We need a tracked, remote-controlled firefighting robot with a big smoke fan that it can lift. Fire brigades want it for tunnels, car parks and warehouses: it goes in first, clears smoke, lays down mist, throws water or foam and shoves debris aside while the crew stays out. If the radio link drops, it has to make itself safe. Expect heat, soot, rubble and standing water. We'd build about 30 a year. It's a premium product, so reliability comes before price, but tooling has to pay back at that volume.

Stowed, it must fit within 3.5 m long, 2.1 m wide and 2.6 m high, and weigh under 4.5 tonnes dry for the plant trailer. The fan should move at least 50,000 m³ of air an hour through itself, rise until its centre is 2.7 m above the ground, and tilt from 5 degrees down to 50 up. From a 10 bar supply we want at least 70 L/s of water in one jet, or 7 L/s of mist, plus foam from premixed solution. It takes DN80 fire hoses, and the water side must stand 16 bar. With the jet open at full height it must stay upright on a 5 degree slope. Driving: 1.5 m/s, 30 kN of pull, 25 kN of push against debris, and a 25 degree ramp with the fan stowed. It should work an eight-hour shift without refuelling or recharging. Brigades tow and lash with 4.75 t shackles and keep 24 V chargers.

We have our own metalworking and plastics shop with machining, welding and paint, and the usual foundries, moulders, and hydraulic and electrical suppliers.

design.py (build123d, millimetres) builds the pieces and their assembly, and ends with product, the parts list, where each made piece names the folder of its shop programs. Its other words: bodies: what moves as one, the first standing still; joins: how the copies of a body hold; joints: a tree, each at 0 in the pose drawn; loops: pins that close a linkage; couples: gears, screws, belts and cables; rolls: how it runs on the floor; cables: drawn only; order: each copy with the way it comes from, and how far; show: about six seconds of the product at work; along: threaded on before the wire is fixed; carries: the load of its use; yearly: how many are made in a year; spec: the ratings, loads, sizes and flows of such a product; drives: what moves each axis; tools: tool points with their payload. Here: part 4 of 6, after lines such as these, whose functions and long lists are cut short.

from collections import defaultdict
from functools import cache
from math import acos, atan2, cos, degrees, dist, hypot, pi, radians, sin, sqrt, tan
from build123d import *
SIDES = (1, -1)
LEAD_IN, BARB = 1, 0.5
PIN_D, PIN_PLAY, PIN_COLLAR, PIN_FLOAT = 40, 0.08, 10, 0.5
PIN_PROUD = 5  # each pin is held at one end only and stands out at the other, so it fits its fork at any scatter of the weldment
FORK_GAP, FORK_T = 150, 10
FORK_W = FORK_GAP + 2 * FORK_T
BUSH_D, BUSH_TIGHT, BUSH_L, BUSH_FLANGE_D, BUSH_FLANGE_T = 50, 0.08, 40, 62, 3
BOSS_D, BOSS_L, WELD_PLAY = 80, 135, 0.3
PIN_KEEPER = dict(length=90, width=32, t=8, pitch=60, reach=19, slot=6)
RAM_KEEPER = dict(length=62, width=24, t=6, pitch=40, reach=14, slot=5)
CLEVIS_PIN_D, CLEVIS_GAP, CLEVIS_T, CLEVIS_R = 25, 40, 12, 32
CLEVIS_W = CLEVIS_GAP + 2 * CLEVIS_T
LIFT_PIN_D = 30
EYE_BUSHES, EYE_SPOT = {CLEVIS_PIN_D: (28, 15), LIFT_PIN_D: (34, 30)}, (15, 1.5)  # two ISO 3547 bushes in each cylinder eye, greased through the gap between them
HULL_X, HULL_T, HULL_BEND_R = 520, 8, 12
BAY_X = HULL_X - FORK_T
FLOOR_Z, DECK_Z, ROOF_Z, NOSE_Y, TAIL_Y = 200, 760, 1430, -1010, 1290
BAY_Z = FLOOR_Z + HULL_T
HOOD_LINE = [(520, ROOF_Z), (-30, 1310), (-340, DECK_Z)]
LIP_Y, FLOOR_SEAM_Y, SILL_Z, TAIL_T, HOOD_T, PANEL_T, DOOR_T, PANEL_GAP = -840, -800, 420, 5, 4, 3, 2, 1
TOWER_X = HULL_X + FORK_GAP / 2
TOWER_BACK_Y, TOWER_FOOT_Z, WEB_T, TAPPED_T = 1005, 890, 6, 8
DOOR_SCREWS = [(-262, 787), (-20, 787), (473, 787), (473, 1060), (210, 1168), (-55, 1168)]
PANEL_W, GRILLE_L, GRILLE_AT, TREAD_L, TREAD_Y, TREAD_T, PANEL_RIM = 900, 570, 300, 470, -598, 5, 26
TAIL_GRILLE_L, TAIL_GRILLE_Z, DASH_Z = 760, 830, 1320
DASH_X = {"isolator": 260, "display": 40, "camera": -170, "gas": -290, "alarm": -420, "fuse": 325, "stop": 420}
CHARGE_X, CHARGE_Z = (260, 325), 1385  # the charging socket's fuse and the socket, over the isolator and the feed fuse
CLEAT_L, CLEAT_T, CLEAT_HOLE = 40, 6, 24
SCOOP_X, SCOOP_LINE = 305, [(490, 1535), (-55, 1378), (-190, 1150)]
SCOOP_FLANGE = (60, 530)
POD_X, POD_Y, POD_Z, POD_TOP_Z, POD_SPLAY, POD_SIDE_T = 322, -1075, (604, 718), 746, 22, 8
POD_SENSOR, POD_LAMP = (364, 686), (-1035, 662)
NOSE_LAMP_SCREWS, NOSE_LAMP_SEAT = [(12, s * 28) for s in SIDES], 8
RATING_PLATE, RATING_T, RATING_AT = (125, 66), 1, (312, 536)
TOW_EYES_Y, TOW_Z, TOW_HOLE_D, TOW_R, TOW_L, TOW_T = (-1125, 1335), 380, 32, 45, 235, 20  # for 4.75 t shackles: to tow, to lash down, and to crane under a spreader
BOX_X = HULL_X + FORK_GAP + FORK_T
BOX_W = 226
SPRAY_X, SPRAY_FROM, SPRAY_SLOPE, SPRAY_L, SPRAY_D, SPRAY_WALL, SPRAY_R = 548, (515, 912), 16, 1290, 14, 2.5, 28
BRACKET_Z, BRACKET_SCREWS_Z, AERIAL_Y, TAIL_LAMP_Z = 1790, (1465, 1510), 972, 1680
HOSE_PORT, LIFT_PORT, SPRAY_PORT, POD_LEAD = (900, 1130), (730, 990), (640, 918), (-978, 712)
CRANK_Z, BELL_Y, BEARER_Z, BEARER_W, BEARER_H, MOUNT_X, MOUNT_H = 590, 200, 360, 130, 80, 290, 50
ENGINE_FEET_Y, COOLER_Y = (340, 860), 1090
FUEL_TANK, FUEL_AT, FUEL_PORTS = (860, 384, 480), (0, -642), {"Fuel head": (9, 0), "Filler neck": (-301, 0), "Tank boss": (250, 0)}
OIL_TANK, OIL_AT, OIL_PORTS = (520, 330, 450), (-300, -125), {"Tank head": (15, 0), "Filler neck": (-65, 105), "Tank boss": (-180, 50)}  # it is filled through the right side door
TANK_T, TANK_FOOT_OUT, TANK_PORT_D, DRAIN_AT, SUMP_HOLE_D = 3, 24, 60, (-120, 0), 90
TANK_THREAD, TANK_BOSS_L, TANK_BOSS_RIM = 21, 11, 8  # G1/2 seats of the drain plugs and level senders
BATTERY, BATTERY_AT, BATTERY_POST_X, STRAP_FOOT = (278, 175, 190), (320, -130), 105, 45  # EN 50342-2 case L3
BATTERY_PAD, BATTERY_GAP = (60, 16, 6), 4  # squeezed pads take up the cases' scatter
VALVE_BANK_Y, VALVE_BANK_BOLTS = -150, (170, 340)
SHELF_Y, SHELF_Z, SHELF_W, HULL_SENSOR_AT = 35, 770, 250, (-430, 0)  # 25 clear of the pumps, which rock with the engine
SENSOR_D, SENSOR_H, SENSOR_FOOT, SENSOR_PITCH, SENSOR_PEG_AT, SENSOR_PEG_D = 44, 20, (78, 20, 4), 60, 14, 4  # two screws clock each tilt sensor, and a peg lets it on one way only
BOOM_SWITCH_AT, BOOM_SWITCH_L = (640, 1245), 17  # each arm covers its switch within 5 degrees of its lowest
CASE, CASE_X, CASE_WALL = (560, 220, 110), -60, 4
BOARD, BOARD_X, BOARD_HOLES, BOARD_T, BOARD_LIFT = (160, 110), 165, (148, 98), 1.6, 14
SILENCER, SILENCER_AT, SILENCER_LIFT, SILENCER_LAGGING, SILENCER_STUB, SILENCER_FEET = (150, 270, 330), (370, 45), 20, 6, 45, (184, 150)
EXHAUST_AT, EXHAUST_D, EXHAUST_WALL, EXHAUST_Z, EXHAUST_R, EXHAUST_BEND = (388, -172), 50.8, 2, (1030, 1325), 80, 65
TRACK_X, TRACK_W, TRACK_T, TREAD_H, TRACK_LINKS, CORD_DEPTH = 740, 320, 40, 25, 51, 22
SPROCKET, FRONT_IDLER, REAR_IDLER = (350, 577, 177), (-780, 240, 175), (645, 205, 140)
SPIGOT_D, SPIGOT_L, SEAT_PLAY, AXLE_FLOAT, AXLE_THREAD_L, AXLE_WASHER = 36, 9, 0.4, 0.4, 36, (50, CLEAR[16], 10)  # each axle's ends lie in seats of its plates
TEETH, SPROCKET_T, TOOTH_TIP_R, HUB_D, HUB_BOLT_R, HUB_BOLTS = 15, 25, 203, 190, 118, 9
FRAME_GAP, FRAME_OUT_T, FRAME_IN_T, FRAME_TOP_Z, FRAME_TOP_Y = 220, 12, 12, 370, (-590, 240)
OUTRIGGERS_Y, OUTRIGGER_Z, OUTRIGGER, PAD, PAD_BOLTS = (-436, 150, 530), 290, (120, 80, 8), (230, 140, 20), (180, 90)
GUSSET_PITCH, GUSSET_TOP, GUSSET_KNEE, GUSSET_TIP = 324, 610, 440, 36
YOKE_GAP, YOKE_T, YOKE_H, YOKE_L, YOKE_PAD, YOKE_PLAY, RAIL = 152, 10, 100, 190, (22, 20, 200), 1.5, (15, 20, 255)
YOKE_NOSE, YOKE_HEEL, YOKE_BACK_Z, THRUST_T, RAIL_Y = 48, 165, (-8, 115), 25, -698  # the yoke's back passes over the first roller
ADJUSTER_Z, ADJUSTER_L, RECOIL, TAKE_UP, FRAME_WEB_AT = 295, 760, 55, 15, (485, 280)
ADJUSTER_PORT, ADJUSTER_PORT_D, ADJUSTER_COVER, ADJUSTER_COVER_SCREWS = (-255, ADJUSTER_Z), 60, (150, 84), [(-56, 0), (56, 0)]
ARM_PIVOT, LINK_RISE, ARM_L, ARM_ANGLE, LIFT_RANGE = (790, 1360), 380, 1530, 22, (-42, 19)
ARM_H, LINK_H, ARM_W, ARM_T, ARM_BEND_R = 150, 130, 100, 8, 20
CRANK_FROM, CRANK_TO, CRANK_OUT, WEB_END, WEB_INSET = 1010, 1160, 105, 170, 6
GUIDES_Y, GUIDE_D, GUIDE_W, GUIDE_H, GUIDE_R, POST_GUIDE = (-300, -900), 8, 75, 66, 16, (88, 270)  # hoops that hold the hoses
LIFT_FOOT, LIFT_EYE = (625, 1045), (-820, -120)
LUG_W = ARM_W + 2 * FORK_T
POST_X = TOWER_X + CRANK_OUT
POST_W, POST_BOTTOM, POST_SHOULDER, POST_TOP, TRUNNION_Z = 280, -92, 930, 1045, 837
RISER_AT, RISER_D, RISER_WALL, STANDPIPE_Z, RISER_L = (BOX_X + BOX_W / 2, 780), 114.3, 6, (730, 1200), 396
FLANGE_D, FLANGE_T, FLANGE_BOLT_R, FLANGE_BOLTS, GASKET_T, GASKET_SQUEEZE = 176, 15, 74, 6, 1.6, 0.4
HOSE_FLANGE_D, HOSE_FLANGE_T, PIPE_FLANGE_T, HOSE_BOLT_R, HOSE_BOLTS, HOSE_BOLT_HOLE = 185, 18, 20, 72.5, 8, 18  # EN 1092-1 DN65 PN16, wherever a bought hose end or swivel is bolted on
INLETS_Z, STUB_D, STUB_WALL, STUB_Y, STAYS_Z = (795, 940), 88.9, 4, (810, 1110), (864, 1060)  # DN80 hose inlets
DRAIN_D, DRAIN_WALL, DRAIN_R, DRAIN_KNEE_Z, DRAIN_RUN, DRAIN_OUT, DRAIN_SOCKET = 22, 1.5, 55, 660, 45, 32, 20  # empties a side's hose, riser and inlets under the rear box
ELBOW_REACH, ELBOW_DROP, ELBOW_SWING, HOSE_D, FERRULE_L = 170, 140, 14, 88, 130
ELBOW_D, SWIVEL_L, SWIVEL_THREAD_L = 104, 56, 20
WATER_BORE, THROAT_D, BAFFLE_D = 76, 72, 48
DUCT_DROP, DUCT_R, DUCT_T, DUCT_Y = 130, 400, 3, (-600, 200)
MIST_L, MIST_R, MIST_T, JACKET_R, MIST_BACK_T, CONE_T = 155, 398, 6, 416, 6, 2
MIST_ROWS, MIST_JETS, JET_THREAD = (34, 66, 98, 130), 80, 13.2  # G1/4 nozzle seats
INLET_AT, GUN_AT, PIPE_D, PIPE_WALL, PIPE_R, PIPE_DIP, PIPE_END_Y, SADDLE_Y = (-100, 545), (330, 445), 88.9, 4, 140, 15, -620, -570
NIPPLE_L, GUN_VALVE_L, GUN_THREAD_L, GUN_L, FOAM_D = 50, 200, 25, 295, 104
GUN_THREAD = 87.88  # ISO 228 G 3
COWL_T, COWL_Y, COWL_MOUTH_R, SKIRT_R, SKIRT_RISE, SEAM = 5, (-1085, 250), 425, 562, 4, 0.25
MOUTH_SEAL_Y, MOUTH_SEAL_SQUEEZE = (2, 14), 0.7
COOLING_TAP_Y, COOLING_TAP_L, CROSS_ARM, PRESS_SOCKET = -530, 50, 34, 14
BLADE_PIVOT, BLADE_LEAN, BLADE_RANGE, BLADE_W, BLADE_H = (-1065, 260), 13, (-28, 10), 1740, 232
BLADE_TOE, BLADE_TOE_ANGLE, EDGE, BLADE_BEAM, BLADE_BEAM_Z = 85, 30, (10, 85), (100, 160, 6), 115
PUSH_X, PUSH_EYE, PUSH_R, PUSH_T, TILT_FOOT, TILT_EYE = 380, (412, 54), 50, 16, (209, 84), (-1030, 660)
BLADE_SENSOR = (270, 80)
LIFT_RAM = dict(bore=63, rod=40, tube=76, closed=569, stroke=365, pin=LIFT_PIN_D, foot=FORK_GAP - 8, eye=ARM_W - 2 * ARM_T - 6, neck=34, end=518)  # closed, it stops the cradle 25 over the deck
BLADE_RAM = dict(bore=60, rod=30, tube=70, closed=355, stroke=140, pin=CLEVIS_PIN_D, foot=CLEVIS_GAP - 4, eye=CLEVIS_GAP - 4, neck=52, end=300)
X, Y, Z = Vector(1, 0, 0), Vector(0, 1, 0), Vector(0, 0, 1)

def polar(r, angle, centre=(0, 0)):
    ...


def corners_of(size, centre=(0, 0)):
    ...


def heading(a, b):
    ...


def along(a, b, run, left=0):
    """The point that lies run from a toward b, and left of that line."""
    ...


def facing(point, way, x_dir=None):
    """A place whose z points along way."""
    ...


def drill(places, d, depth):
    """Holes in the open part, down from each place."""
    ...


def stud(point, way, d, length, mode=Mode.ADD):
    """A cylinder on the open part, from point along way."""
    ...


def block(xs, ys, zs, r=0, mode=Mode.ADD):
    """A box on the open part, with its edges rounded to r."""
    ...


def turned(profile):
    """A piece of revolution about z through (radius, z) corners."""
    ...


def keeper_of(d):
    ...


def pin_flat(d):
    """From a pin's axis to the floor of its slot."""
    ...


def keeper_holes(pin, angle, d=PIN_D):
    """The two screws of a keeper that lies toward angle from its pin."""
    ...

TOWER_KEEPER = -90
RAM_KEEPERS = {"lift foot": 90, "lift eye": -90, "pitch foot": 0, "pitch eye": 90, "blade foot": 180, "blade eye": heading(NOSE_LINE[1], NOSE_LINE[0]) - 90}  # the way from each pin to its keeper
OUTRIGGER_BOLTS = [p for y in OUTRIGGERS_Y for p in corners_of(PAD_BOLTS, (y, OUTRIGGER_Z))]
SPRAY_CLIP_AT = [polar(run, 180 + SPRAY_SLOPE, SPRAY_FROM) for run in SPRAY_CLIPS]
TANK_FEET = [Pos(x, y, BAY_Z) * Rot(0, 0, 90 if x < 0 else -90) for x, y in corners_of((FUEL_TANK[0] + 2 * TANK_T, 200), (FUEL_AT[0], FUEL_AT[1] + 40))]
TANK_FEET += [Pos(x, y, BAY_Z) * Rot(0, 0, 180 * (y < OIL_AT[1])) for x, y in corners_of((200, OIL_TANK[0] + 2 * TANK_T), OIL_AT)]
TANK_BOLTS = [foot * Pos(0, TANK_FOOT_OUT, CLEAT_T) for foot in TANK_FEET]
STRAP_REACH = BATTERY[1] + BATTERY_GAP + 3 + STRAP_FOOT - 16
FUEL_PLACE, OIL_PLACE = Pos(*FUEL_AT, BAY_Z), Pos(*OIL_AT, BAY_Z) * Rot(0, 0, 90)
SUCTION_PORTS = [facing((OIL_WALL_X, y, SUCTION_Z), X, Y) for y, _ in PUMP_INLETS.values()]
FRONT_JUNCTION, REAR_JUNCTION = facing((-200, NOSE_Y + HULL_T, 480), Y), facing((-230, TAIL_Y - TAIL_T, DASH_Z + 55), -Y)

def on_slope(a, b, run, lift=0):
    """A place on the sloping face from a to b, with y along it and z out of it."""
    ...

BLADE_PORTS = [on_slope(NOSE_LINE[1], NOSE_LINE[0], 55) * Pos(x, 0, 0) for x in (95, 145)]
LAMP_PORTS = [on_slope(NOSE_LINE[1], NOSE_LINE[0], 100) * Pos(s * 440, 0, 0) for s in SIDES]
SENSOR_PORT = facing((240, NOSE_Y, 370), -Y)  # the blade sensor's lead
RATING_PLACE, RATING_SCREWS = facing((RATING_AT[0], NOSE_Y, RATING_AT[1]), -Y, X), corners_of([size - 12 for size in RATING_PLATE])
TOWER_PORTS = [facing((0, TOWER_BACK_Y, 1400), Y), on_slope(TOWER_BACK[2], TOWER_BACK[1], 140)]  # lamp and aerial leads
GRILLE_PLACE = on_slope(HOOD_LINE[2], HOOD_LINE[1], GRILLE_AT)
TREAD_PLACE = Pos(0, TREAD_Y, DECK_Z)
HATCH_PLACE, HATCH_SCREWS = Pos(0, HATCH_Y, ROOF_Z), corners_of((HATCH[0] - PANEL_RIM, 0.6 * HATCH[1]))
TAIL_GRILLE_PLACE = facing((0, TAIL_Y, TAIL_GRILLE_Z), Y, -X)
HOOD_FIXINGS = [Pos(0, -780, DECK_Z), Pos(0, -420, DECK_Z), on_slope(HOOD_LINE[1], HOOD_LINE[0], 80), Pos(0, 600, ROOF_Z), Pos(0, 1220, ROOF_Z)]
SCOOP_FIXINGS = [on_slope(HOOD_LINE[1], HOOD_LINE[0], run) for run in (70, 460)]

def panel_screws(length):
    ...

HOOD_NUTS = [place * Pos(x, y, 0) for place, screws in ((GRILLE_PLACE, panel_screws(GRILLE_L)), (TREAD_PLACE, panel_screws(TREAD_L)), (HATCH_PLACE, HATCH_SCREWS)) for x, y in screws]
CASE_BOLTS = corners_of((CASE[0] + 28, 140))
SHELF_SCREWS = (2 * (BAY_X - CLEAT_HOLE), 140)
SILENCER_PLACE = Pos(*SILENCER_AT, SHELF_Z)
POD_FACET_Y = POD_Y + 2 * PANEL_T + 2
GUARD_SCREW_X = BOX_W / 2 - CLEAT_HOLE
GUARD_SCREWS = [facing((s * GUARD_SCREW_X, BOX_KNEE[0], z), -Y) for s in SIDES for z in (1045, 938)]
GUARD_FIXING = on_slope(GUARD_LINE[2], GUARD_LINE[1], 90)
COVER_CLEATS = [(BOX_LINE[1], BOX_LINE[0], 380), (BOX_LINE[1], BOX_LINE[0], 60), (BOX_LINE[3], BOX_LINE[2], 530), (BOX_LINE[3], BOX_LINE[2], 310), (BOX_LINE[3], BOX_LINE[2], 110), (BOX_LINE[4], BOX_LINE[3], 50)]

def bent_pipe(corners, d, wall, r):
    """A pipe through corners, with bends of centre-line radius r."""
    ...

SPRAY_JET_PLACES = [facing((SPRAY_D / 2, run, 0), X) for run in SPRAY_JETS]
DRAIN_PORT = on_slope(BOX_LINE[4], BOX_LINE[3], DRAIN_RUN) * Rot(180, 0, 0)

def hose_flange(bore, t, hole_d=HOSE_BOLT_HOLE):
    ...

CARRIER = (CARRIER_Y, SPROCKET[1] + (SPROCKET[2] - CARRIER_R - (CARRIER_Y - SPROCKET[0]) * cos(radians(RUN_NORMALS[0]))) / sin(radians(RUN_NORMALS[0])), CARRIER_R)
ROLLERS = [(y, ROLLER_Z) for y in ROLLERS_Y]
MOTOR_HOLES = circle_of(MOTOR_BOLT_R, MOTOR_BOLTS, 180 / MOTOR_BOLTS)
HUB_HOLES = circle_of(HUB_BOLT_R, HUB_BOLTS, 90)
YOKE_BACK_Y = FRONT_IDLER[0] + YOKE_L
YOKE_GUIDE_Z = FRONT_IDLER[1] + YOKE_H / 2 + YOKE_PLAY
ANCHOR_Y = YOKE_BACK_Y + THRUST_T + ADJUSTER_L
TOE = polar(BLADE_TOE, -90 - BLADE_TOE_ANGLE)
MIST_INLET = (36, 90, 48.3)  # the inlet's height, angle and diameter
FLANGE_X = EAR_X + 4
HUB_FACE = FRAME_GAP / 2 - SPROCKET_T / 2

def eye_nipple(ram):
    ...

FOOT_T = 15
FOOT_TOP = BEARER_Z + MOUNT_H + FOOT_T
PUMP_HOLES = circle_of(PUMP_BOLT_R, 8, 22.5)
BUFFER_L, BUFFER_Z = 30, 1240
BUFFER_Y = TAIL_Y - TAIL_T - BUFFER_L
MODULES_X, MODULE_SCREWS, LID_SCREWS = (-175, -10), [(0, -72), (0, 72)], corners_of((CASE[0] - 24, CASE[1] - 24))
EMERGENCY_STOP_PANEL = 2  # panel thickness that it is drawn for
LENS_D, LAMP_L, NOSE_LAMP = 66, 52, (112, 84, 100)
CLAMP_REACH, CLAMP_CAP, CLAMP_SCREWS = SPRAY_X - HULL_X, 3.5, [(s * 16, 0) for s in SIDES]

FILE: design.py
def make_pipe_nipple():
    r, t = PIPE_D / 2, GUN_THREAD / 2
    return turned([(r - PIPE_WALL, 0), (r, 0), (r, 16), (t, 18), (t, NIPPLE_L - LEAD_IN), (t - LEAD_IN, NIPPLE_L), (WATER_BORE / 2, NIPPLE_L), (WATER_BORE / 2, 20)])


def make_pipe_end_cap():
    return turned([(0, 0), (SPRAY_D / 2, 0), (SPRAY_D / 2, -PRESS_SOCKET), (11, -PRESS_SOCKET), (11, 8, 3), (0, 8)])


def make_pipe_cross():
    bore = SPRAY_D - 2 * SPRAY_WALL
    with BuildPart() as cross:
        stud((0, -12, 0), Y, 22, CROSS_ARM + 12)
        for d, mode in ((SPRAY_D, Mode.ADD), (bore, Mode.SUBTRACT)):
            stud(-Y * CROSS_ARM, Y, d, 2 * CROSS_ARM, mode)
            stud(-X * CROSS_ARM, X, d - 1, 2 * CROSS_ARM, mode)
        drill([facing(Y * CROSS_ARM, Y)], SPRAY_D, PRESS_SOCKET)
    return cross.part


def make_cooling_tap():
    r = SPRAY_D / 2 - 0.02
    return turned([(4, -PIPE_WALL), (r, -PIPE_WALL), (r, 0), (12, 0), (12, 34, 2), (6, 34), (6, COOLING_TAP_L), (4, COOLING_TAP_L)])


def make_mist_elbow():
    with BuildPart() as elbow:
        add(bent_pipe([(0, 0, -8), (0, 0, 66), (0, 50, 66)], MIST_INLET[2], 3, 38))
    return elbow.part


def make_mouth_seal():  # a strip round the mist ring, on which the cowl's mouth is bedded
    lip = COWL_MOUTH_R - COWL_T * sqrt(2) + MOUTH_SEAL_SQUEEZE
    return turned([*[(lip + y, y) for y in MOUTH_SEAL_Y], *[(JACKET_R, y) for y in MOUTH_SEAL_Y[::-1]]])


def gun_valve(branch):
    with BuildPart() as valve:
        add(turned([(0, 0), (53, 0), (53, 40), (70, 55), (70, GUN_VALVE_L - 65), (53, GUN_VALVE_L - 50), (53, GUN_VALVE_L), (0, GUN_VALVE_L)]))
        stud((0, 0, 100), Y, 40, 90)
        block((-45, 45), (80, 170), (-60, 125), 10)  # actuator: its motor opens the ball against the spring that shuts it
        if branch:
            stud((0, 0, 100), X, 52, 90)
            stud((0, 0, 100), X, 40, 90, Mode.SUBTRACT)
        stud((0, 0, 0), Z, WATER_BORE, GUN_VALVE_L, Mode.SUBTRACT)
        drill([facing((0, 0, 0), -Z), Pos(0, 0, GUN_VALVE_L)], GUN_THREAD, GUN_THREAD_L + 1)
    return valve.part


def make_monitor_valve():
    return gun_valve(False)


def make_foam_valve():
    return gun_valve(True)


def make_monitor_nozzle():
    ribs = [p for z in (120, 150, 180) for p in ((44, z), (50, z + 3), (50, z + 14), (44, z + 17))]
    bore, throat, baffle = WATER_BORE / 2, THROAT_D / 2, BAFFLE_D / 2
    with BuildPart() as nozzle:
        add(turned([(bore, -GUN_THREAD_L), (GUN_THREAD / 2, -GUN_THREAD_L), (GUN_THREAD / 2, 0), (52, 0), (52, 30), (44, 34), *ribs, (44, 215), (54, 228), (54, 268), (60, 272),
                    (60, GUN_L + 5, 5), (48, GUN_L + 5), (throat, GUN_L - 8), (throat, GUN_L - 20), (bore, GUN_L - 60)]))
        add(turned([(0, 200), (7, 200), (7, GUN_L - 30), (baffle, GUN_L - 8), (baffle, GUN_L - 2), (0, GUN_L)]))  # baffle
        block((-bore - 2, bore + 2), (-2, 2), (195, 225))
    return nozzle.part


def swivel_race(play):
    """Where the sleeve runs in the body, on a row of balls and behind a seal"""
    return [(43 + play, 6 - play), (43 + play, 22 - play), (47 + play, 22 - play), (47 + play, 34 + play), (43 + play, 34 + play)]


def make_water_swivel():
    with BuildPart() as body:
        add(turned([(WATER_BORE / 2, 0), (WATER_BORE / 2, 5.95), *swivel_race(0.05), (43.05, SWIVEL_L - 9), (ELBOW_D / 2, SWIVEL_L - 9), (ELBOW_D / 2, 0)]))
        add(hose_flange(ELBOW_D - 2, HOSE_FLANGE_T))
    return body.part


def make_swivel_sleeve():
    r, t, end = ELBOW_D / 2, GUN_THREAD / 2, SWIVEL_L + SWIVEL_THREAD_L
    with BuildPart() as sleeve:
        add(turned([(WATER_BORE / 2, 6), *swivel_race(0), (43, SWIVEL_L - 8), (r, SWIVEL_L - 8), (r, SWIVEL_L), (t, SWIVEL_L), (t, end - LEAD_IN), (t - LEAD_IN, end), (WATER_BORE / 2, end)]))
        for s in SIDES:  # spanner flats
            block((s * (r - 2), s * ELBOW_D), (-r, r), (0, end), mode=Mode.SUBTRACT)
    return sleeve.part


def make_head_elbow():
    with BuildPart() as elbow:
        add(bent_pipe([(SWIVEL_L, 0, 0), (ELBOW_REACH, 0, 0), (ELBOW_REACH, 0, -ELBOW_DROP)], ELBOW_D, 10, 90))
        drill([facing((SWIVEL_L, 0, 0), -X)], GUN_THREAD, SWIVEL_THREAD_L + 1)
        add(Pos(ELBOW_REACH, 0, -ELBOW_DROP) * hose_flange(ELBOW_D - 8, HOSE_FLANGE_T))
    return elbow.part


def make_hose_end():
    r = HOSE_D / 2
    with BuildPart() as end:
        add(turned([(WATER_BORE / 2, 0, 6), (r + 2, 0), (r + 2, 50), (r + 6, 52), (r + 6, 75), (r + 3, 78), (r + 3, 90), (r + 6, 93),
                    (r + 6, FERRULE_L), (WATER_BORE / 2, FERRULE_L)]))
        add(hose_flange(HOSE_D + 2, HOSE_FLANGE_T))
    return end.part


def make_inlet_coupling():
    r = (STUB_D + WELD_PLAY) / 2
    with BuildPart() as coupling:
        add(turned([(r, -12), (r + 5, -12), (r + 5, 20), (58, 26), (58, 60), (63, 62), (63, 85, 3), (48, 85), (48, 75), (38, 75), (38, 0), (r, 0)]))
        for s in SIDES:
            block((s * 50, s * 59), (-14, 14), (80, 100), 2)  # claws
    return coupling.part


def make_pressure_gauge():
    return turned([(0, -8), (JET_THREAD / 2, -8), (JET_THREAD / 2, 0), (10, 0), (10, 40), (34, 40), (34, 70, 2), (29, 70), (29, 67), (0, 67)])


def make_bleed_valve():
    return turned([(0, -8), (JET_THREAD / 2, -8), (JET_THREAD / 2, 0), (12, 0), (12, 14), (15, 16), (15, 44), (12, 46), (12, 60), (0, 60)])


def make_bleed_lever():
    with BuildPart() as lever:
        block((0, 130), (-7, 7), (27, 33), 2)
        Cylinder(15, 100, mode=Mode.SUBTRACT)
    return lever.part


DRAIN_BALL_Z, DRAIN_NECK, DRAIN_STEM, DRAIN_LEVER_T = 18, 32, 7, 4


def drain_stem(mode):
    block((-DRAIN_STEM / 2, DRAIN_STEM / 2), (-DRAIN_NECK - DRAIN_LEVER_T, -DRAIN_NECK), (DRAIN_BALL_Z - DRAIN_STEM / 2, DRAIN_BALL_Z + DRAIN_STEM / 2), mode=mode)


def make_drain_valve():
    r, bore = DRAIN_D / 2, DRAIN_D / 2 - DRAIN_WALL
    with BuildPart() as valve:
        add(turned([(r, -DRAIN_SOCKET), (r + 4, -DRAIN_SOCKET, 2), (r + 4, 0), (20, 4), (20, 32), (r + 3, 36), (r + 3, 48), (bore, 48), (bore, 30), (0, 30), (0, 6), (bore, 6), (bore, 0), (r, 0)]))
        stud((0, 0, DRAIN_BALL_Z), -Y, 14, DRAIN_NECK)
        drain_stem(Mode.ADD)
        stud((0, -DRAIN_NECK - DRAIN_LEVER_T, DRAIN_BALL_Z), -Y, 14, 5)  # the lever's nut
    return valve.part


def make_drain_lever():
    with BuildPart() as lever:
        block((-10, 70), (-DRAIN_NECK - DRAIN_LEVER_T, -DRAIN_NECK), (DRAIN_BALL_Z - 9, DRAIN_BALL_Z + 9), 1)
        drain_stem(Mode.SUBTRACT)
    return lever.part


def make_spray_tap():
    return turned([(3, -8), (JET_THREAD / 2, -8), (JET_THREAD / 2, 0), (10, 0), (10, 14), (6, 14), (6, 22), (3, 22)])


# ---------------------------------------------------------------- assembly
PLACES, BODIES = defaultdict(list), defaultdict(list)
JOINS, JOINTS, LOOPS, COUPLES, GROUPS = [], [], [], [], []
HAND = {1: "left", -1: "right"}


class Stage:
    """One bench of the assembly: it places copies in its frame, and notes their body, joins and order."""

    def __init__(self, name, body="hull", frame=Location()):
        self.name, self.body, self.frame, self.steps = name, body, frame, []

    def way(self, vector):
        return [round(v, 5) for v in (self.frame * Pos(vector)).position - self.frame.position]

    def copy(self, piece, place, body=None):
        PLACES[piece].append(self.frame * place)
        name = f"{piece}-{len(PLACES[piece])}"
        BODIES[body or self.body].append(name)
        return name

    def step(self, copies, way):
        """way: the move that takes the copies off again, or a list of such moves."""
        first, *more = way if isinstance(way, list) else [way]
        moves = {"path": [self.way(v) for v in (first, *more)]} if more else {"from": self.way(first.normalized()), "travel": round(first.length)}
        self.steps.append({"put": copies, **(moves if self.steps else {})})

    def put(self, piece, place=Location(), way=None, body=None, **joins):
        name = self.copy(piece, place, body)
        self.step([name], way or Plane(place).z_dir * 150)
        JOINS.extend([name, other, kind] for kind, others in joins.items() for other in ([others] if isinstance(others, str) else others))
        return name

    def unit(self, way, *parts):
        names = [self.copy(*part) for part in parts]
        self.step(names, way)
        return names

    def screws(self, piece, places, body=None, then=()):
        """then: the moves that take them clear, once they are out of their holes."""
        ways = defaultdict(list)
        for place in places:
            ways[tuple(round(v, 5) + 0 for v in Plane(place).z_dir)].append(self.copy(piece, place, body))
        for way, names in ways.items():
            self.step(names, [Vector(way) * (int(piece.rpartition("x")[2]) + 8 if "x" in piece[-4:-1] else 25), *then])

    def take(self, other, way):
        GROUPS.append({"group": other.name, "steps": other.steps})
        self.step(["@" + other.name], way)

    def on(self, body, frame):
        """The same bench, working on another body."""
        view = Stage(self.name, body, frame)
        view.steps = self.steps
        return view


def at(frame, *point):
    return [round(v, 3) for v in (frame * Pos(*point)).position]


def hinge(name, on, moves, point, limits=None, axis=(-1, 0, 0), **more):
    JOINTS.append({"name": name, "type": "hinge", "on": on, "moves": moves, "at": list(point), "axis": list(axis), **({"range": list(limits)} if limits else {}), **more})


def loop(a, b, point):
    LOOPS.append({"between": [a, b], "at": list(point), "axis": [1, 0, 0]})


def outward(s):
    return Rot(0, 0, 90 - 90 * s)


def weld_boss(stage, x, y, z, plates):
    return stage.put("Pivot boss", facing((x - BOSS_L / 2, y, z), X), weld=plates), (x, y, z)


def press_bush(stage, boss, seat):
    stage.put("Pivot bush", seat, press=boss)
    stage.put("Shim pack", seat * Pos(0, 0, BUSH_FLANGE_T))


def press_bushes(stage, *bosses):
    for boss, (x, y, z) in bosses:
        for s in SIDES:
            press_bush(stage, boss, facing((x + s * BOSS_L / 2, y, z), s * X))


def fit_keeper(stage, x, out, point, angle, d, then):
    """A pin's keeper and its screws, on the fork's face at x, which looks along out."""
    size, toward = keeper_of(d), Vector(0, *polar(1, angle))
    stage.put("Pin keeper" if size is PIN_KEEPER else "Ram keeper", facing((x, *polar(pin_flat(d), angle, point)), out, toward), [toward * (size["slot"] + 1), out * 40, *then])
    stage.screws("Bolt M8x16", [facing(Vector(x, *p) + out * size["t"], out) for p in keeper_holes(point, angle, d)], then=then * (size is RAM_KEEPER))


def pivot(stage, s, x, point, keeper, then=()):
    """A pin through the fork at x, with its nipple outboard and its keeper inboard."""
    end = facing((s * (x + FORK_W / 2), *point), s * X, (0, *polar(1, keeper)))
    stage.put("Pivot pin", end, s * X * 200)
    fit_keeper(stage, s * (x - FORK_W / 2), -s * X, point, keeper, PIN_D, then)
    stage.screws("Grease nipple", [end * Pos(0, 0, PIN_PROUD)])


def clevis(stage, piece, s, x, point, grip, d, which, then=()):
    """A cylinder's pin through the fork at x. It goes in from side s, where its keeper lies."""
    keeper = RAM_KEEPERS[which]
    stage.put(piece, facing((s * (x - grip / 2), *point), -s * X, (0, *polar(1, keeper))), s * X * (grip + PIN_PROUD + 2))
    fit_keeper(stage, s * (x + grip / 2), s * X, point, keeper, d, then)


def ram(stage, kind, name, on, to, foot, eye, size, way):
    """An oil cylinder between two pins, with its joints. foot and eye lie in the product's frame."""
    lean, length = Rot(heading(foot[1:], eye[1:]) - 90, 0, 0), dist(foot, eye)
    parts = [(f"{kind} ram barrel", Pos(*foot) * lean, name + " barrel"), (f"{kind} ram rod", Pos(*eye) * lean, name + " rod")]
    bench = Stage(name)
    barrel, rod, *valves = bench.unit(way, *parts, *[(f"{kind} ram valve", *parts[0][1:])] * (kind != "Blade"))
    for host, (_, place, body), width in zip((barrel, rod), parts, (size["foot"], size["eye"])):
        for s in SIDES:
            bench.put("Lift eye bush" if kind == "Lift" else "Clevis eye bush", place * facing((s * (width / 2 - EYE_BUSHES[size["pin"]][1]), 0, 0), s * X), body=body, press=host)
        bench.screws("Grease nipple", [place * eye_nipple(size)], body)
    stage.take(bench, way)
    JOINS.extend([valve, barrel, "weld"] for valve in valves)  # the cylinder's maker screws the valve's pipes on
    FRAMES[name + " barrel"] = parts[0][1]
    hinge(name + " swing", on, name + " barrel", foot)
    JOINTS.append({"name": name + " stroke", "type": "slide", "on": name + " barrel", "moves": name + " rod", "at": eye, "axis": list((Vector(eye) - Vector(foot)) / length),
                   "range": [round(size["closed"] - length, 1), round(size["closed"] + size["stroke"] - length, 1)]})
    loop(name + " rod", to, eye)


def panel_mount(stage, piece, place, t, way=None):
    stage.put(piece, place, way)
    stage.put("Panel nut", place * Pos(0, 0, -t) * Rot(180, 0, 0), Plane(place).z_dir * -44)


def clinch_nuts(stage, sheet, t, places):
    """places: the holes' mouths on the sheet's outer face."""
    for place in places:
        stage.put("Clinch nut", place * Pos(0, 0, -t) * OVER, Plane(place).z_dir * -20, press=sheet)


def grommets(stage, kind, wall, places, then=()):
    for place in places:
        stage.put(f"{kind} grommet", place, [Plane(place).z_dir * 40, *then], snap=wall)


def work_lamp(stage, place):
    stage.unit(Plane(place).z_dir * 60, ("Work lamp", place), ("Work lamp lens", place * Pos(0, 0, LAMP_L)))


def tilt_sensor(stage, place, then=()):
    """place: its seat, with x toward the peg."""
    stage.put("Tilt sensor", place, [Plane(place).z_dir * 25, *then])
    stage.screws("Screw M6x12", [place * Pos(s * SENSOR_PITCH / 2, 0, SENSOR_FOOT[2]) for s in SIDES], then=then)


ARM = Pos(0, *ARM_PIVOT) * Rot(-ARM_ANGLE, 0, 0)
LINK = Pos(0, 0, LINK_RISE) * ARM
CRADLE = Pos(0, *polar(ARM_L, 180 - ARM_ANGLE, ARM_PIVOT))
HEAD = CRADLE * Pos(0, 0, TRUNNION_Z - DUCT_DROP)
BLADE = Pos(0, *BLADE_PIVOT) * Rot(-BLADE_LEAN, 0, 0) * Pos(0, -PUSH_EYE[0], -PUSH_EYE[1])
FORWARD, REARWARD, OVER = Rot(90, 0, 0), Rot(-90, 0, 0), Rot(0, 180, 0)
CASE_PLACE = Pos(CASE_X, SHELF_Y, SHELF_Z)
RISER_TOP = STANDPIPE_Z[1] + GASKET_T + RISER_L
ELBOWS = {s: Pos(s * (FLANGE_X + GASKET_T), *INLET_AT) * Rot(ELBOW_SWING, 0, 0) * outward(s) for s in SIDES}
SPRAYS = {s: Pos(s * SPRAY_X, *SPRAY_FROM) * Rot(180 + SPRAY_SLOPE, 0, 0) * Rot(0, 90 - 90 * s, 0) for s in SIDES}
HOIST = Z * 1700
FRAMES = {"hull": Location(), "left arm": ARM, "right arm": ARM, "left link": LINK, "right link": LINK, "cradle": CRADLE, "head": HEAD, "blade": BLADE, "left elbow": HEAD, "right elbow": HEAD}


def weld_hull(line):
    floor = line.put("Hull floor")
    nose = line.put("Nose plate", way=-Y * 200, weld=floor)
    sides = {s: line.put("Hull side", Pos(s * (HULL_X - FORK_T / 2), 0, 0), s * X * 100, weld=[floor, nose]) for s in SIDES}
    line.put("Nose rib", way=[Y * 200, HOIST], weld=nose)
    for y in OUTRIGGERS_Y[::2]:
        line.put("Bulkhead", Pos(0, y, BAY_Z), HOIST, weld=[floor, *sides.values()])
    for k, y in enumerate((*ENGINE_FEET_Y, COOLER_Y)):
        bench = Stage(f"bearer {k + 1}", frame=Pos(0, y, BEARER_Z))
        bearer = bench.put("Engine bearer", weld=sides.values())
        for s in SIDES:
            bench.put("Mount pad", Pos(s * MOUNT_X, 0, -HULL_T) * OVER, weld=bearer)
        line.take(bench, HOIST)
    for s in SIDES:
        line.put("Battery stop", Pos(BATTERY_AT[0] + s * ((BATTERY[0] + WEB_T) / 2 + BATTERY_GAP), BATTERY_AT[1], BAY_Z), HOIST, weld=floor)
    tail = Stage("tail")
    plate = tail.put("Tail plate", Pos(0, TAIL_Y, 0), weld=[floor, *sides.values()])
    clinch_nuts(tail, plate, TAIL_T, [TAIL_GRILLE_PLACE * Pos(x, y, 0) for x, y in panel_screws(TAIL_GRILLE_L)])
    line.take(tail, Y * 100)
    ports = [("Nose", nose, BLADE_PORTS), ("Lead", nose, [SENSOR_PORT]), ("Nose", nose, [port * Pos(0, 0, -HULL_T) * OVER for port in LAMP_PORTS], [Y * 200, HOIST])]
    for s in SIDES:
        for k in SIDES:
            line.put("Angle cleat", Pos(s * BAY_X, SHELF_Y + k * SHELF_SCREWS[1] / 2, SHELF_Z - WEB_T - CLEAT_T) * Rot(0, 0, 90 * s), HOIST, weld=sides[s])
        for place in HOOD_FIXINGS:
            line.put("Angle cleat", place * Pos(s * BAY_X, 0, -HOOD_T - CLEAT_T) * Rot(0, 0, 90 * s), HOIST, weld=sides[s])
        line.put("Nose lug", Pos(s * (CLEVIS_W - CLEVIS_T) / 2, *TILT_EYE), -Y * 200, weld=nose)
        for k in SIDES:
            line.put("Blade lug", Pos(s * PUSH_X + k * (FORK_W - FORK_T) / 2, *BLADE_PIVOT), -Y * 200, weld=nose)
        for y in TOW_EYES_Y:
            line.put("Tow lug", Pos(s * (HULL_X + TOW_T / 2), y, TOW_Z) * Rot(0, 0, 180 * (y > 0)), s * X * 100, weld=sides[s])
        pod = Stage(f"{HAND[s]} lamp pod")
        wrap = pod.put(f"{HAND[s].title()} lamp pod")
        cheek = pod.put("Pod side", Pos(s * (HULL_X - POD_SIDE_T / 2), 0, 0), s * X * 50, weld=wrap)
        pod.put("Pod facet", Pos(s * POD_X, POD_FACET_Y, 0) * Rot(0, 0, s * POD_SPLAY) * Pos(-s * PANEL_T / 2, 0, 0), -s * X * 100, weld=wrap)
        line.take(pod, -Y * 250)
        JOINS.extend([[wrap, nose, "weld"], [cheek, sides[s], "weld"]])
        webs = [line.put("Tower back", Pos(s * TOWER_X, 0, 0), s * X * 200, weld=sides[s]), line.put("Tower foot", Pos(s * TOWER_X, 0, TOWER_FOOT_Z), s * X * 200, weld=sides[s])]
        tower = line.put("Tower plate", Pos(s * (BOX_X - FORK_T / 2), 0, 0), s * X * 100, weld=webs)
        box = Stage(f"{HAND[s]} rear box", frame=Pos(s * RISER_AT[0], 0, 0))
        wrap = box.put("Box wrap")
        clinch_nuts(box, wrap, PANEL_T, GUARD_SCREWS)
        drain = box.put("Drain pipe", way=[Plane(DRAIN_PORT).z_dir * -50, s * X * 300], weld=wrap)
        pipe = box.put("Standpipe", Pos(0, RISER_AT[1], STANDPIPE_Z[0]), Z * 500)
        box.put("Standpipe cap", Pos(0, RISER_AT[1], STANDPIPE_Z[0]), s * X * 200, weld=[pipe, drain])
        box.put("Standpipe flange", Pos(0, RISER_AT[1], STANDPIPE_Z[1] - FLANGE_T), weld=pipe)
        stays = [box.put("Standpipe stay", Pos(0, RISER_AT[1], z) * outward(s), -s * X * 150, weld=pipe) for z in STAYS_Z]
        for z in INLETS_Z:
            stub = box.put("Inlet stub", facing((0, STUB_Y[0], z), Y), Y * 400, weld=[pipe, wrap])
            box.put("Inlet coupling", facing((0, STUB_Y[1], z), Y), weld=stub)
        for a, b, run in COVER_CLEATS:
            inward = Vector(0, *polar(1, heading(a, b) + 90))
            box.put("Cleat", facing((s * (BOX_W / 2 - CLEAT_T), *along(a, b, run, PANEL_T)), s * X, inward.cross(s * X)), weld=wrap)
        line.take(box, s * X * 100)
        JOINS.extend([plate, tower, "weld"] for plate in (wrap, *stays))
        line.put("Cleat", GUARD_FIXING * Pos(s * BOX_X, 0, -PANEL_T - CLEAT_T) * Rot(0, 0, -90 * s), s * X * 300, weld=tower)
        ports += [(kind, sides[s], [facing((s * BAY_X, *port), -s * X)]) for kind, port in (("Hose", HOSE_PORT), ("Lift", LIFT_PORT), ("Spray", SPRAY_PORT))]
        ports += [("Spray", tower, [facing((s * BOX_X, *SPRAY_PORT), s * X)]), ("Lead", cheek, [facing((s * HULL_X, *POD_LEAD), s * X)]),
                  ("Lead", webs[0], [Pos(s * TOWER_X, 0, 0) * port for port in TOWER_PORTS])]
    for port in ports:
        grommets(line, *port)
    for s in SIDES:
        panel_mount(line, "Boom switch", facing((s * HULL_X, *BOOM_SWITCH_AT), s * X), FORK_T, [s * X * 50, -Y * 400])
    line.put("Rating plate", RATING_PLACE)
    line.screws("Screw M3x8", [RATING_PLACE * Pos(x, y, RATING_T) for x, y in RATING_SCREWS])


def wheel(stage, s, shaft, piece, name, point, way):
    place = facing((s * TRACK_X, *point[:2]), s * X)
    _, rim = stage.unit(way, (shaft, place), (piece, place, name))
    hinge(name, stage.body, name, place.position, axis=X)
    COUPLES.append({"follows": name, "drive": f"{HAND[s]} track", "between": [rim, f"Sprocket-{SIDES.index(s) + 1}"], "belt": f"Rubber track-{SIDES.index(s) + 1}"})


def bolt_axles(stage, places):
    """places: the axles' ends, on the outer faces of their plates."""
    stage.screws("Axle washer", places)
    stage.screws("Bolt M16x45", [place * Pos(0, 0, AXLE_WASHER[2]) for place in places])


def fit_track(line, s):
    frame, yoke = Stage(f"{HAND[s]} track frame"), Stage(f"{HAND[s]} idler yoke", f"{HAND[s]} yoke")
    middle, inner, outer = s * TRACK_X, s * (TRACK_X - FRAME_GAP / 2), s * (TRACK_X + FRAME_GAP / 2)
    back = yoke.put("Yoke back", Pos(middle, YOKE_BACK_Y, FRONT_IDLER[1]))
    for k in SIDES:
        arm = yoke.put("Yoke arm", Pos(middle + k * (YOKE_GAP + YOKE_T) / 2, *FRONT_IDLER[:2]), k * X * 100, weld=back)
        for up in SIDES:
            yoke.put("Yoke pad", Pos(middle + k * ((YOKE_GAP + YOKE_PAD[0]) / 2 + YOKE_T), FRONT_IDLER[0] + YOKE_HEEL - YOKE_PAD[2] / 2, FRONT_IDLER[1] + up * (YOKE_H - YOKE_PAD[1]) / 2), k * X * 100, weld=arm)
    strut = facing((middle, YOKE_BACK_Y + THRUST_T, ADJUSTER_Z), Y, s * X)
    adjuster = yoke.unit(Y * 150, ("Track adjuster", strut, "hull"), ("Adjuster rod", strut))
    JOINTS.append({"name": f"{HAND[s]} recoil", "type": "slide", "on": "hull", "moves": yoke.body, "at": list(strut.position), "axis": [0, 1, 0], "range": [0, RECOIL], "holds_by": adjuster})
    yoke.screws("Bolt M16x45", [facing((middle, YOKE_BACK_Y, ADJUSTER_Z), -Y)])
    wheel(yoke, s, "Front idler shaft", "Front idler", f"{HAND[s]} front idler", FRONT_IDLER, -Y * 300)
    bolt_axles(yoke, [facing((middle + k * (YOKE_GAP / 2 + YOKE_T), *FRONT_IDLER[:2]), k * X) for k in SIDES])

    plate = frame.put("Track frame plate", Pos(inner - s * FRAME_IN_T / 2, 0, 0))
    bracket, feet = frame.put("Motor bracket", Pos(inner - s * FRAME_IN_T / 2, 0, 0), weld=plate), []
    for y in OUTRIGGERS_Y:
        leg = frame.put("Outrigger", Pos((inner + s * (HULL_X + PAD[2] - FRAME_IN_T)) / 2, y, OUTRIGGER_Z), -s * X * 150, weld=plate)
        feet.append([leg, frame.put("Outrigger pad", Pos(s * (HULL_X + PAD[2] / 2), y, OUTRIGGER_Z), -s * X * 100, weld=leg)])
    for k, foot in zip((-1, 1), feet[1:]):
        frame.put("Motor gusset", Pos(0, SPROCKET[0] + k * GUSSET_PITCH / 2, 0) * outward(s), Z * 450, weld=[plate, bracket, *foot])
    top = frame.put("Track frame top", Pos(middle, sum(FRAME_TOP_Y) / 2, FRAME_TOP_Z), s * X * 100, weld=plate)
    anchor = frame.put("Adjuster anchor", Pos(middle, ANCHOR_Y + THRUST_T, ADJUSTER_Z + 10) * FORWARD, -Z * 300, weld=[plate, top])
    web = frame.put("Frame web", Pos(middle, *FRAME_WEB_AT) * FORWARD, s * X * 100, weld=plate)
    cover = frame.put("Track cover plate", Pos(outer + s * FRAME_OUT_T / 2, 0, 0), s * X * 100, weld=[top, anchor, web])
    for k, host in ((-s, plate), (s, cover)):
        x = middle + k * (FRAME_GAP - RAIL[0]) / 2
        frame.put("Yoke guide", Pos(x, RAIL_Y - RAIL[2] / 2, YOKE_GUIDE_Z), -Z * 300, weld=[host, top])
        frame.put("Yoke rail", Pos(x, RAIL_Y, FRONT_IDLER[1] - (YOKE_H + RAIL[1]) / 2 - YOKE_PLAY), -Y * 400, weld=host)
    frame.take(yoke, -Y * 1150)
    frame.screws("Bolt M16x45", [facing((middle, ANCHOR_Y + THRUST_T, ADJUSTER_Z), Y)])
    for k, point in enumerate(ROLLERS):
        wheel(frame, s, "Roller shaft", "Track roller", f"{HAND[s]} roller {k + 1}", point, -Z * 250)
    wheel(frame, s, "Rear idler shaft", "Rear idler", f"{HAND[s]} rear idler", REAR_IDLER, -Z * 300)
    wheel(frame, s, "Carrier shaft", "Carrier roller", f"{HAND[s]} carrier", CARRIER, s * X * 300)
    drive, name = Pos(inner, *SPROCKET[:2]) * outward(s), f"{HAND[s]} sprocket"
    frame.unit(s * X * 450, ("Travel motor", drive), ("Travel hub", drive, name))
    motor_bolts = [(SPROCKET[0] + y, SPROCKET[1] + z) for y, z in MOTOR_HOLES]
    frame.screws("Bolt M16x35", [facing((inner - s * FRAME_IN_T, *p[:2]), -s * X) for p in motor_bolts])
    bolt_axles(frame, [facing((inner - s * FRAME_IN_T, *p[:2]), -s * X) for p in (*ROLLERS, REAR_IDLER, CARRIER)])
    bolt_axles(frame, [facing((outer + s * FRAME_OUT_T, *p[:2]), s * X) for p in (*ROLLERS, REAR_IDLER)])
    lid = Pos(outer + s * (FRAME_OUT_T + PANEL_T / 2), *ADJUSTER_PORT)
    frame.put("Adjuster cover", lid, s * X * 50)
    frame.screws("Screw M6x12", [lid * facing((s * PANEL_T / 2, *p), s * X) for p in ADJUSTER_COVER_SCREWS])
    frame.put("Sprocket", Pos(middle, *SPROCKET[:2]), s * X * 200, name)
    frame.screws("Bolt M16x45", [drive * facing((HUB_FACE + SPROCKET_T, y, z), X) for y, z in HUB_HOLES], name)
    hinge(f"{HAND[s]} track", "hull", name, (middle, *SPROCKET[:2]), axis=X)
    line.take(frame, s * X * 500)
    line.screws("Bolt M16x30", [facing((s * BAY_X, *p), -s * X) for p in OUTRIGGER_BOLTS], then=[-s * X * 60, HOIST])


def fit_belt(line, s):
    line.steps.append({"put": [line.copy("Rubber track", Pos(s * TRACK_X, 0, 0))], "in_place": "wound"})


def fit_tank(line, kind, size, place, ports, feet, outlets=()):
    tank = Stage(f"{kind.lower()} tank")
    trough = tank.put(f"{kind} trough", place)
    ends = [tank.put(f"{kind} tank end", place * Pos(s * (size[0] + TANK_T) / 2, 0, 0), Z * 500, weld=trough) for s in SIDES]
    top = tank.put(f"{kind} tank top", place * Pos(0, 0, size[2]), weld=[trough, *ends])
    for piece, (x, y) in ports.items():
        tank.put(piece, place * Pos(x, y, size[2] + TANK_T), Z * 500, weld=top)
    for outlet in outlets:
        tank.put("Suction elbow", outlet, weld=top)
    drain = place * Pos(*DRAIN_AT, 0) * OVER
    tank.put("Tank boss", drain, weld=trough)
    for k in feet:
        tank.put("Tank foot", TANK_FEET[k], -Z * 50, weld=ends[(place.inverse() * TANK_FEET[k]).position.X < 0])
    tank.screws("Drain plug", [drain * Pos(0, 0, TANK_BOSS_RIM)])
    tank.put("Level sender", place * Pos(*ports["Tank boss"], size[2] + TANK_T + TANK_BOSS_RIM), Z * 450)
    line.take(tank, HOIST)
    line.screws("Bolt M8x16", [TANK_BOLTS[k] for k in feet])


def fit_batteries(seat):
    length, width, height = BATTERY
    strap = Stage("battery hold-down", frame=seat.frame)
    band = strap.put("Battery strap")
    for s in SIDES:
        for k in SIDES:
            seat.put("Battery pad", facing((k * (length / 2 + BATTERY_GAP), s * width / 2, 12), -k * X, Y), [-k * X * 10, HOIST], glue=f"Battery stop-{SIDES.index(k) + 1}")
        strap.put("Battery pad", facing((0, s * (width + BATTERY_GAP), 30), -s * Y, X), -s * Y * 30, glue=band)
        strap.put("Battery pad", facing((0, s * width / 2, height + BATTERY_GAP), -Z, X), -Z * 30, glue=band)
        seat.put("Battery", Pos(0, s * width / 2, 0), HOIST)
    seat.put("Battery fuse", Pos(BATTERY_POST_X, width / 2, height), HOIST, clamp="Battery-1")
    seat.take(strap, HOIST)
    seat.screws("Bolt M8x12", [Pos(0, s * STRAP_REACH, PANEL_T) for s in SIDES])

def fill_bay(line):
    line.screws("Junction box", [FRONT_JUNCTION], then=[Y * 200, HOIST])
    fit_tank(line, "Fuel", FUEL_TANK, FUEL_PLACE, FUEL_PORTS, range(4))
    line.put("Valve bank", Pos(0, VALVE_BANK_Y, BAY_Z), HOIST)
    line.screws("Bolt M8x16", [Pos(x, y, BAY_Z + HULL_T) for x, y in corners_of(VALVE_BANK_BOLTS, (0, VALVE_BANK_Y))])
    fit_tank(line, "Oil", OIL_TANK, OIL_PLACE, OIL_PORTS, range(4, 8), SUCTION_PORTS)
    fit_batteries(line.on("hull", Pos(*BATTERY_AT, BAY_Z)))
    line.screws("Engine mount", [Pos(s * MOUNT_X, y, BEARER_Z) for y in (*ENGINE_FEET_Y, COOLER_Y) for s in SIDES])
    pack = Stage("power pack", frame=Pos(0, BELL_Y, CRANK_Z))
    pack.unit(HOIST, ("Diesel engine", Location()), ("Air cleaner", Pos(-160, 150, 600)))
    pack.put("Pump stack", way=-Y * 100)
    pack.screws("Bolt M12x30", [facing((x, -FOOT_T, z), -Y) for x, z in PUMP_HOLES])
    line.put("Cooler pack", Pos(0, COOLER_Y, BEARER_Z + MOUNT_H), HOIST)
    for s in SIDES:
        line.screws("Bolt M12x30", [Pos(s * MOUNT_X, COOLER_Y, FOOT_TOP)], then=[s * X * 100, HOIST])
        buffer = facing((s * MOUNT_X, BUFFER_Y, BUFFER_Z), Y)
        line.put("Cooler buffer", buffer, HOIST)
        line.screws("Bolt M8x16", [buffer * Pos(0, 0, -HULL_T) * OVER], then=[-Y * 30, HOIST])
        line.screws("Bolt M8x12", [buffer * Pos(0, 0, BUFFER_L + TAIL_T)])
    line.take(pack, [-Y * 36, HOIST])
    for s in SIDES:
        line.screws("Bolt M12x30", [Pos(s * MOUNT_X, y, FOOT_TOP) for y in ENGINE_FEET_Y], then=[s * X * 100, HOIST])
    line.screws("Junction box", [REAR_JUNCTION], then=[HOIST])
    line.put("Shelf", Pos(0, SHELF_Y, SHELF_Z), [Z * 80, -Y * 240, HOIST])
    for s in SIDES:
        line.screws("Screw M6x12", [Pos(x, y, SHELF_Z) for x, y in corners_of(SHELF_SCREWS, (0, SHELF_Y)) if s * x > 0], then=[-s * X * 60, HOIST])
    tilt_sensor(line, Pos(0, SHELF_Y, SHELF_Z) * Pos(*HULL_SENSOR_AT, 0), [Z * 30, X * 60, HOIST])
    case = Stage("control box", frame=CASE_PLACE)
    case.put("Control case")
    for piece, x in zip(("Controller", "Radio unit"), MODULES_X):
        case.put(piece, Pos(x, 0, BOARD_LIFT))
        case.screws("Screw M6x10", [Pos(x, y, BOARD_LIFT + PANEL_T) for _, y in MODULE_SCREWS])
    case.put("Relay board", Pos(BOARD_X, 0, BOARD_LIFT))
    case.screws("Screw M3x8", [Pos(x, y, BOARD_LIFT + BOARD_T) for x, y in corners_of(BOARD_HOLES, (BOARD_X, 0))])
    case.put("Control case lid", Pos(0, 0, CASE[2]))
    case.screws("Screw M6x10", [Pos(x, y, CASE[2] + PANEL_T) for x, y in LID_SCREWS])
    line.take(case, HOIST)
    line.screws("Screw M6x12", [CASE_PLACE * Pos(x, y, WEB_T) for x, y in CASE_BOLTS])
    line.put("Silencer", SILENCER_PLACE, HOIST)
    for s in SIDES:
        line.screws("Screw M6x12", [SILENCER_PLACE * Pos(x, y, WEB_T) for x, y in corners_of(SILENCER_FEET) if s * x > 0], then=[Z * 400, -X * 60, HOIST])
    for piece, x in zip(("Isolator", "Operator panel", "Rear camera", "Gas detector", "Alarm beacon", "Feed fuse"), DASH_X.values()):
        panel_mount(line, piece, facing((x, TAIL_Y, DASH_Z), Y, -X), TAIL_T)
    for piece, x in zip(("Feed fuse", "Charging socket"), CHARGE_X):  # the socket's fuse has the same holder as the feed's
        panel_mount(line, piece, facing((x, TAIL_Y, CHARGE_Z), Y, -X), TAIL_T)
    stop = facing((DASH_X["stop"], TAIL_Y, DASH_Z), Y, -X)
    line.unit(Y * 150, ("Emergency stop body", stop), ("Emergency stop head", stop))
    line.put("Emergency stop nut", stop * Pos(0, 0, EMERGENCY_STOP_PANEL - TAIL_T), [-Y * 20, HOIST])
    line.put("Emergency stop contacts", stop, [-Y * 10, HOIST])


def fit_blade(line):
    blade = Stage("dozer blade", "blade", BLADE)
    board = blade.put("Blade board")
    beam = blade.put("Blade beam", Pos(0, HULL_T + BLADE_BEAM[0] / 2, BLADE_BEAM_Z), Y * 100, weld=board)
    blade.put("Wear strip", on_slope(TOE, (0, 0), EDGE[1] / 2 - 14), weld=board)
    bosses = []
    for s in SIDES:
        blade.put("Blade end", Pos(s * (BLADE_W + FORK_T) / 2, 0, 0), s * X * 100, weld=[board, beam])
        blade.put("Blade ram lug", Pos(s * (CLEVIS_W - CLEVIS_T) / 2, 0, 0), Y * 400, weld=[board, beam])
        bosses.append(weld_boss(blade, s * PUSH_X, *PUSH_EYE, blade.put("Push arm", Pos(s * PUSH_X, 0, 0), Y * 400, weld=[board, beam])))
    press_bushes(blade, *bosses)
    tilt_sensor(blade, facing((PUSH_X - PUSH_T / 2, *BLADE_SENSOR), -X, Y))
    line.take(blade, -Y * 300)
    hinge("blade", "hull", "blade", (0, *BLADE_PIVOT), BLADE_RANGE)
    for s in SIDES:
        pivot(line, s, PUSH_X, BLADE_PIVOT, 90)
    ram(line, "Blade", "blade ram", "blade", "hull", at(BLADE, 0, *TILT_FOOT), [0, *TILT_EYE], BLADE_RAM, [Vector(0, -38, 87), Z * 600])
    clevis(line.on("blade", BLADE), "Clevis pin", -1, 0, TILT_FOOT, CLEVIS_W, CLEVIS_PIN_D, "blade foot")
    clevis(line, "Clevis pin", -1, 0, TILT_EYE, CLEVIS_W, CLEVIS_PIN_D, "blade eye", [-X * 60, Vector(0, -300, 300)])


def fit_boom(line, s, kind, frame, height):
    name, hand = f"{HAND[s]} {kind}", Location() if s > 0 else OVER
    boom = Stage(name, name, frame * Pos(s * TOWER_X, 0, 0))
    piece, turn = (f"{HAND[s].title()} arm side", Location()) if kind == "arm" else ("Link side", hand)
    first = boom.put(piece, Pos(-s * (ARM_W - ARM_T) / 2, 0, 0) * turn)
    webs = [boom.put("Boom web", Pos(0, 0, k * (height / 2 - WEB_INSET - WEB_T / 2)) * hand, k * Z * 200, weld=first) for k in SIDES]
    plates = [first, boom.put(piece, Pos(s * (ARM_W - ARM_T) / 2, 0, 0) * turn, s * X * 250, weld=webs)]
    bosses = [weld_boss(boom, 0, 0, 0, plates), weld_boss(boom, s * CRANK_OUT, -ARM_L, 0, plates)]
    if kind == "arm":
        tie = on_slope((-890, -190), (-945, -82), 58) * Rot(0, 0, 90)
        boom.put("Lug plate", tie, -Z * 200, weld=plates)
        for k, plate in zip((-s, s), plates):
            boom.put("Lug cheek", Pos(k * (LUG_W - FORK_T) / 2, 0, 0), k * X * 200, weld=plate)
        for y in GUIDES_Y:
            boom.put("Hose guide", Pos(0, y, height / 2 - WEB_INSET), weld=webs[0])
        tilt_sensor(boom, tie * Pos(0, 0, WEB_T))
    press_bushes(boom, *bosses)
    line.take(boom, Vector(0, -400, 0) + Z * 160)
    point = at(frame, 0, 0, 0)[1:]
    pivot(line, s, TOWER_X, point, TOWER_KEEPER)
    hinge("lift" if name == "left arm" else name, "hull", name, (s * TOWER_X, *point), LIFT_RANGE if name == "left arm" else None)
    if name == "left arm":
        hinge("level", name, "cradle", at(frame, s * POST_X, -ARM_L, 0))
    else:
        loop(name, "cradle", at(frame, s * POST_X, -ARM_L, 0))
    if kind == "arm":
        ram(line, "Lift", f"{HAND[s]} lift ram", "hull", name, [s * TOWER_X, *LIFT_FOOT], at(frame, s * TOWER_X, *LIFT_EYE), LIFT_RAM, [Vector(0, 0, -105), -Y * 170 - Z * 30, s * X * 500])
        clevis(line, "Ram foot pin", -s, -TOWER_X, LIFT_FOOT, FORK_W, LIFT_PIN_D, "lift foot")
        clevis(line.on(name, frame), "Ram eye pin", s, TOWER_X, LIFT_EYE, LUG_W, LIFT_PIN_D, "lift eye")


def fit_panel(stage, piece, place, length, t=PANEL_T, screw="Screw M6x12"):
    stage.put(piece, place)
    stage.screws(screw, [place * Pos(x, y, t) for x, y in panel_screws(length)])


def close_hull(line):
    scoop = Stage("air scoop")
    top = scoop.put("Scoop top")
    for s in SIDES:
        side = scoop.put("Scoop side", Pos(s * (SCOOP_X - PANEL_T / 2), 0, 0), s * X * 50, weld=top)
        scoop.put("Scoop flange", on_slope(HOOD_LINE[1], HOOD_LINE[0], dist(*HOOD_LINE[:2]) / 2) * Pos(s * (SCOOP_X + SCOOP_FLANGE[0] / 2), 0, 0), s * X * 50, weld=side)
        for place in SCOOP_FIXINGS:
            scoop.put("Cleat", place * Pos(s * (SCOOP_X - PANEL_T), 0, 0) * Rot(0, 0, 90 * s), -Z * 400, weld=side)
    hood = Stage("engine hood")
    clinch_nuts(hood, hood.put("Hood"), HOOD_T, HOOD_NUTS)
    fit_panel(hood, "Front grille", GRILLE_PLACE, GRILLE_L)
    fit_panel(hood, "Deck plate", TREAD_PLACE, TREAD_L, TREAD_T, "Screw M6x16")
    hood.put("Service hatch", HATCH_PLACE)
    hood.screws("Wing screw", [HATCH_PLACE * Pos(x, y, DOOR_T) * Rot(0, 0, 90) for x, y in HATCH_SCREWS])
    hood.take(scoop, Z * 400)
    hood.screws("Screw M6x10", [place * Pos(s * (SCOOP_X - PANEL_T - CLEAT_HOLE), 0, -HOOD_T) * OVER for place in SCOOP_FIXINGS for s in SIDES])
    line.take(hood, [Z * 60, -Y * 600, HOIST])
    line.screws("Screw M6x10", [place * Pos(s * (BAY_X - CLEAT_HOLE), 0, 0) for place in HOOD_FIXINGS for s in SIDES])
    line.put("Exhaust pipe", Pos(*EXHAUST_AT, EXHAUST_Z[0]), Z * 600, clamp="Silencer-1")
    fit_panel(line, "Tail grille", TAIL_GRILLE_PLACE, TAIL_GRILLE_L)
    for s in SIDES:
        line.put("Side door", Pos(s * (HULL_X + DOOR_T / 2), 0, 0), [s * X * 8, -Y * 600, s * X * 500])
        line.screws("Screw M6x10", [facing((s * (HULL_X + DOOR_T), *p), s * X) for p in DOOR_SCREWS])
        lie = Vector(0, *polar(1, SPRAY_SLOPE))
        seats = [facing((s * HULL_X, *p), s * X, lie.cross(s * X)) for p in SPRAY_CLIP_AT]
        line.screws("Pipe clamp", seats)
        bar = Stage(f"{HAND[s]} spray bar", frame=SPRAYS[s])
        pipe = bar.put("Spray pipe")
        for place in SPRAY_JET_PLACES:
            bar.put("Spray nozzle", place, weld=pipe)
        line.take(bar, s * X * 400)
        for seat in seats:
            line.put("Pipe clamp cap", seat, clamp=pipe)
            line.screws("Screw M6x10", [seat * Pos(x, y, CLAMP_REACH + CLAMP_CAP) for x, y in CLAMP_SCREWS])
        line.put("Pipe end cap", SPRAYS[s] * facing((0, SPRAY_L, 0), Y), crimp=pipe)
        box = line.on("hull", Pos(s * RISER_AT[0], 0, 0))
        box.screws("Spray tap", [facing((0, RISER_AT[1] - RISER_D / 2, SPRAY_PORT[1]), -Y)])
        valve = DRAIN_PORT * Pos(0, 0, DRAIN_OUT)
        body, _ = box.unit(Plane(valve).z_dir * 60, ("Drain valve", valve), ("Drain lever", valve))
        JOINS.append([body, f"Drain pipe-{SIDES.index(s) + 1}", "crimp"])
        box.put("Box guard", way=[-Y * 8, s * X * 300])
        cover = Stage(f"{HAND[s]} box cover", frame=box.frame)
        plate = cover.put("Box cover", Pos(s * (BOX_W + PANEL_T) / 2, 0, 0))
        cover.put("Cleat", GUARD_FIXING * Pos(s * BOX_W / 2, 0, -PANEL_T - CLEAT_T) * Rot(0, 0, 90 * s), -s * X * 50, weld=plate)
        box.take(cover, s * X * 80)
        box.screws("Screw M6x10", [place * Pos(0, 0, PANEL_T) for place in GUARD_SCREWS] + [GUARD_FIXING * Pos(k * GUARD_SCREW_X, 0, 0) for k in SIDES])
        box.screws("Screw M6x10", [facing((s * (BOX_W / 2 + PANEL_T), *along(*cleat, PANEL_T + CLEAT_HOLE)), s * X) for cleat in COVER_CLEATS])
        back = TOWER_BACK_Y + TAPPED_T
        line.put("Aerial bracket", Pos(s * TOWER_X, 0, 0), Y * 400)
        line.screws("Bolt M8x16", [facing((s * TOWER_X, back, z), Y) for z in BRACKET_SCREWS_Z])
        line.screws("Aerial", [Pos(s * TOWER_X, AERIAL_Y, BRACKET_Z)])
        work_lamp(line, facing((s * TOWER_X, back, TAIL_LAMP_Z), Y))
        lamp = Pos(s * HULL_X, *POD_LAMP) * Rot(0, 90 - 90 * s, 0)
        line.unit(s * X * 60, ("Nose lamp", lamp), ("Nose lamp lens", lamp * Pos(NOSE_LAMP[0] / 2, 10 - NOSE_LAMP[1] / 2, 0) * FORWARD))
        line.screws("Screw M6x16", [lamp * facing((NOSE_LAMP_SEAT, y, z), X) for y, z in NOSE_LAMP_SCREWS], then=[s * X * 150])
        line.put("Range sensor", facing((s * POD_SENSOR[0], POD_Y, POD_SENSOR[1]), -Y), -Y * 40, snap=f"{HAND[s].title()} lamp pod-1")
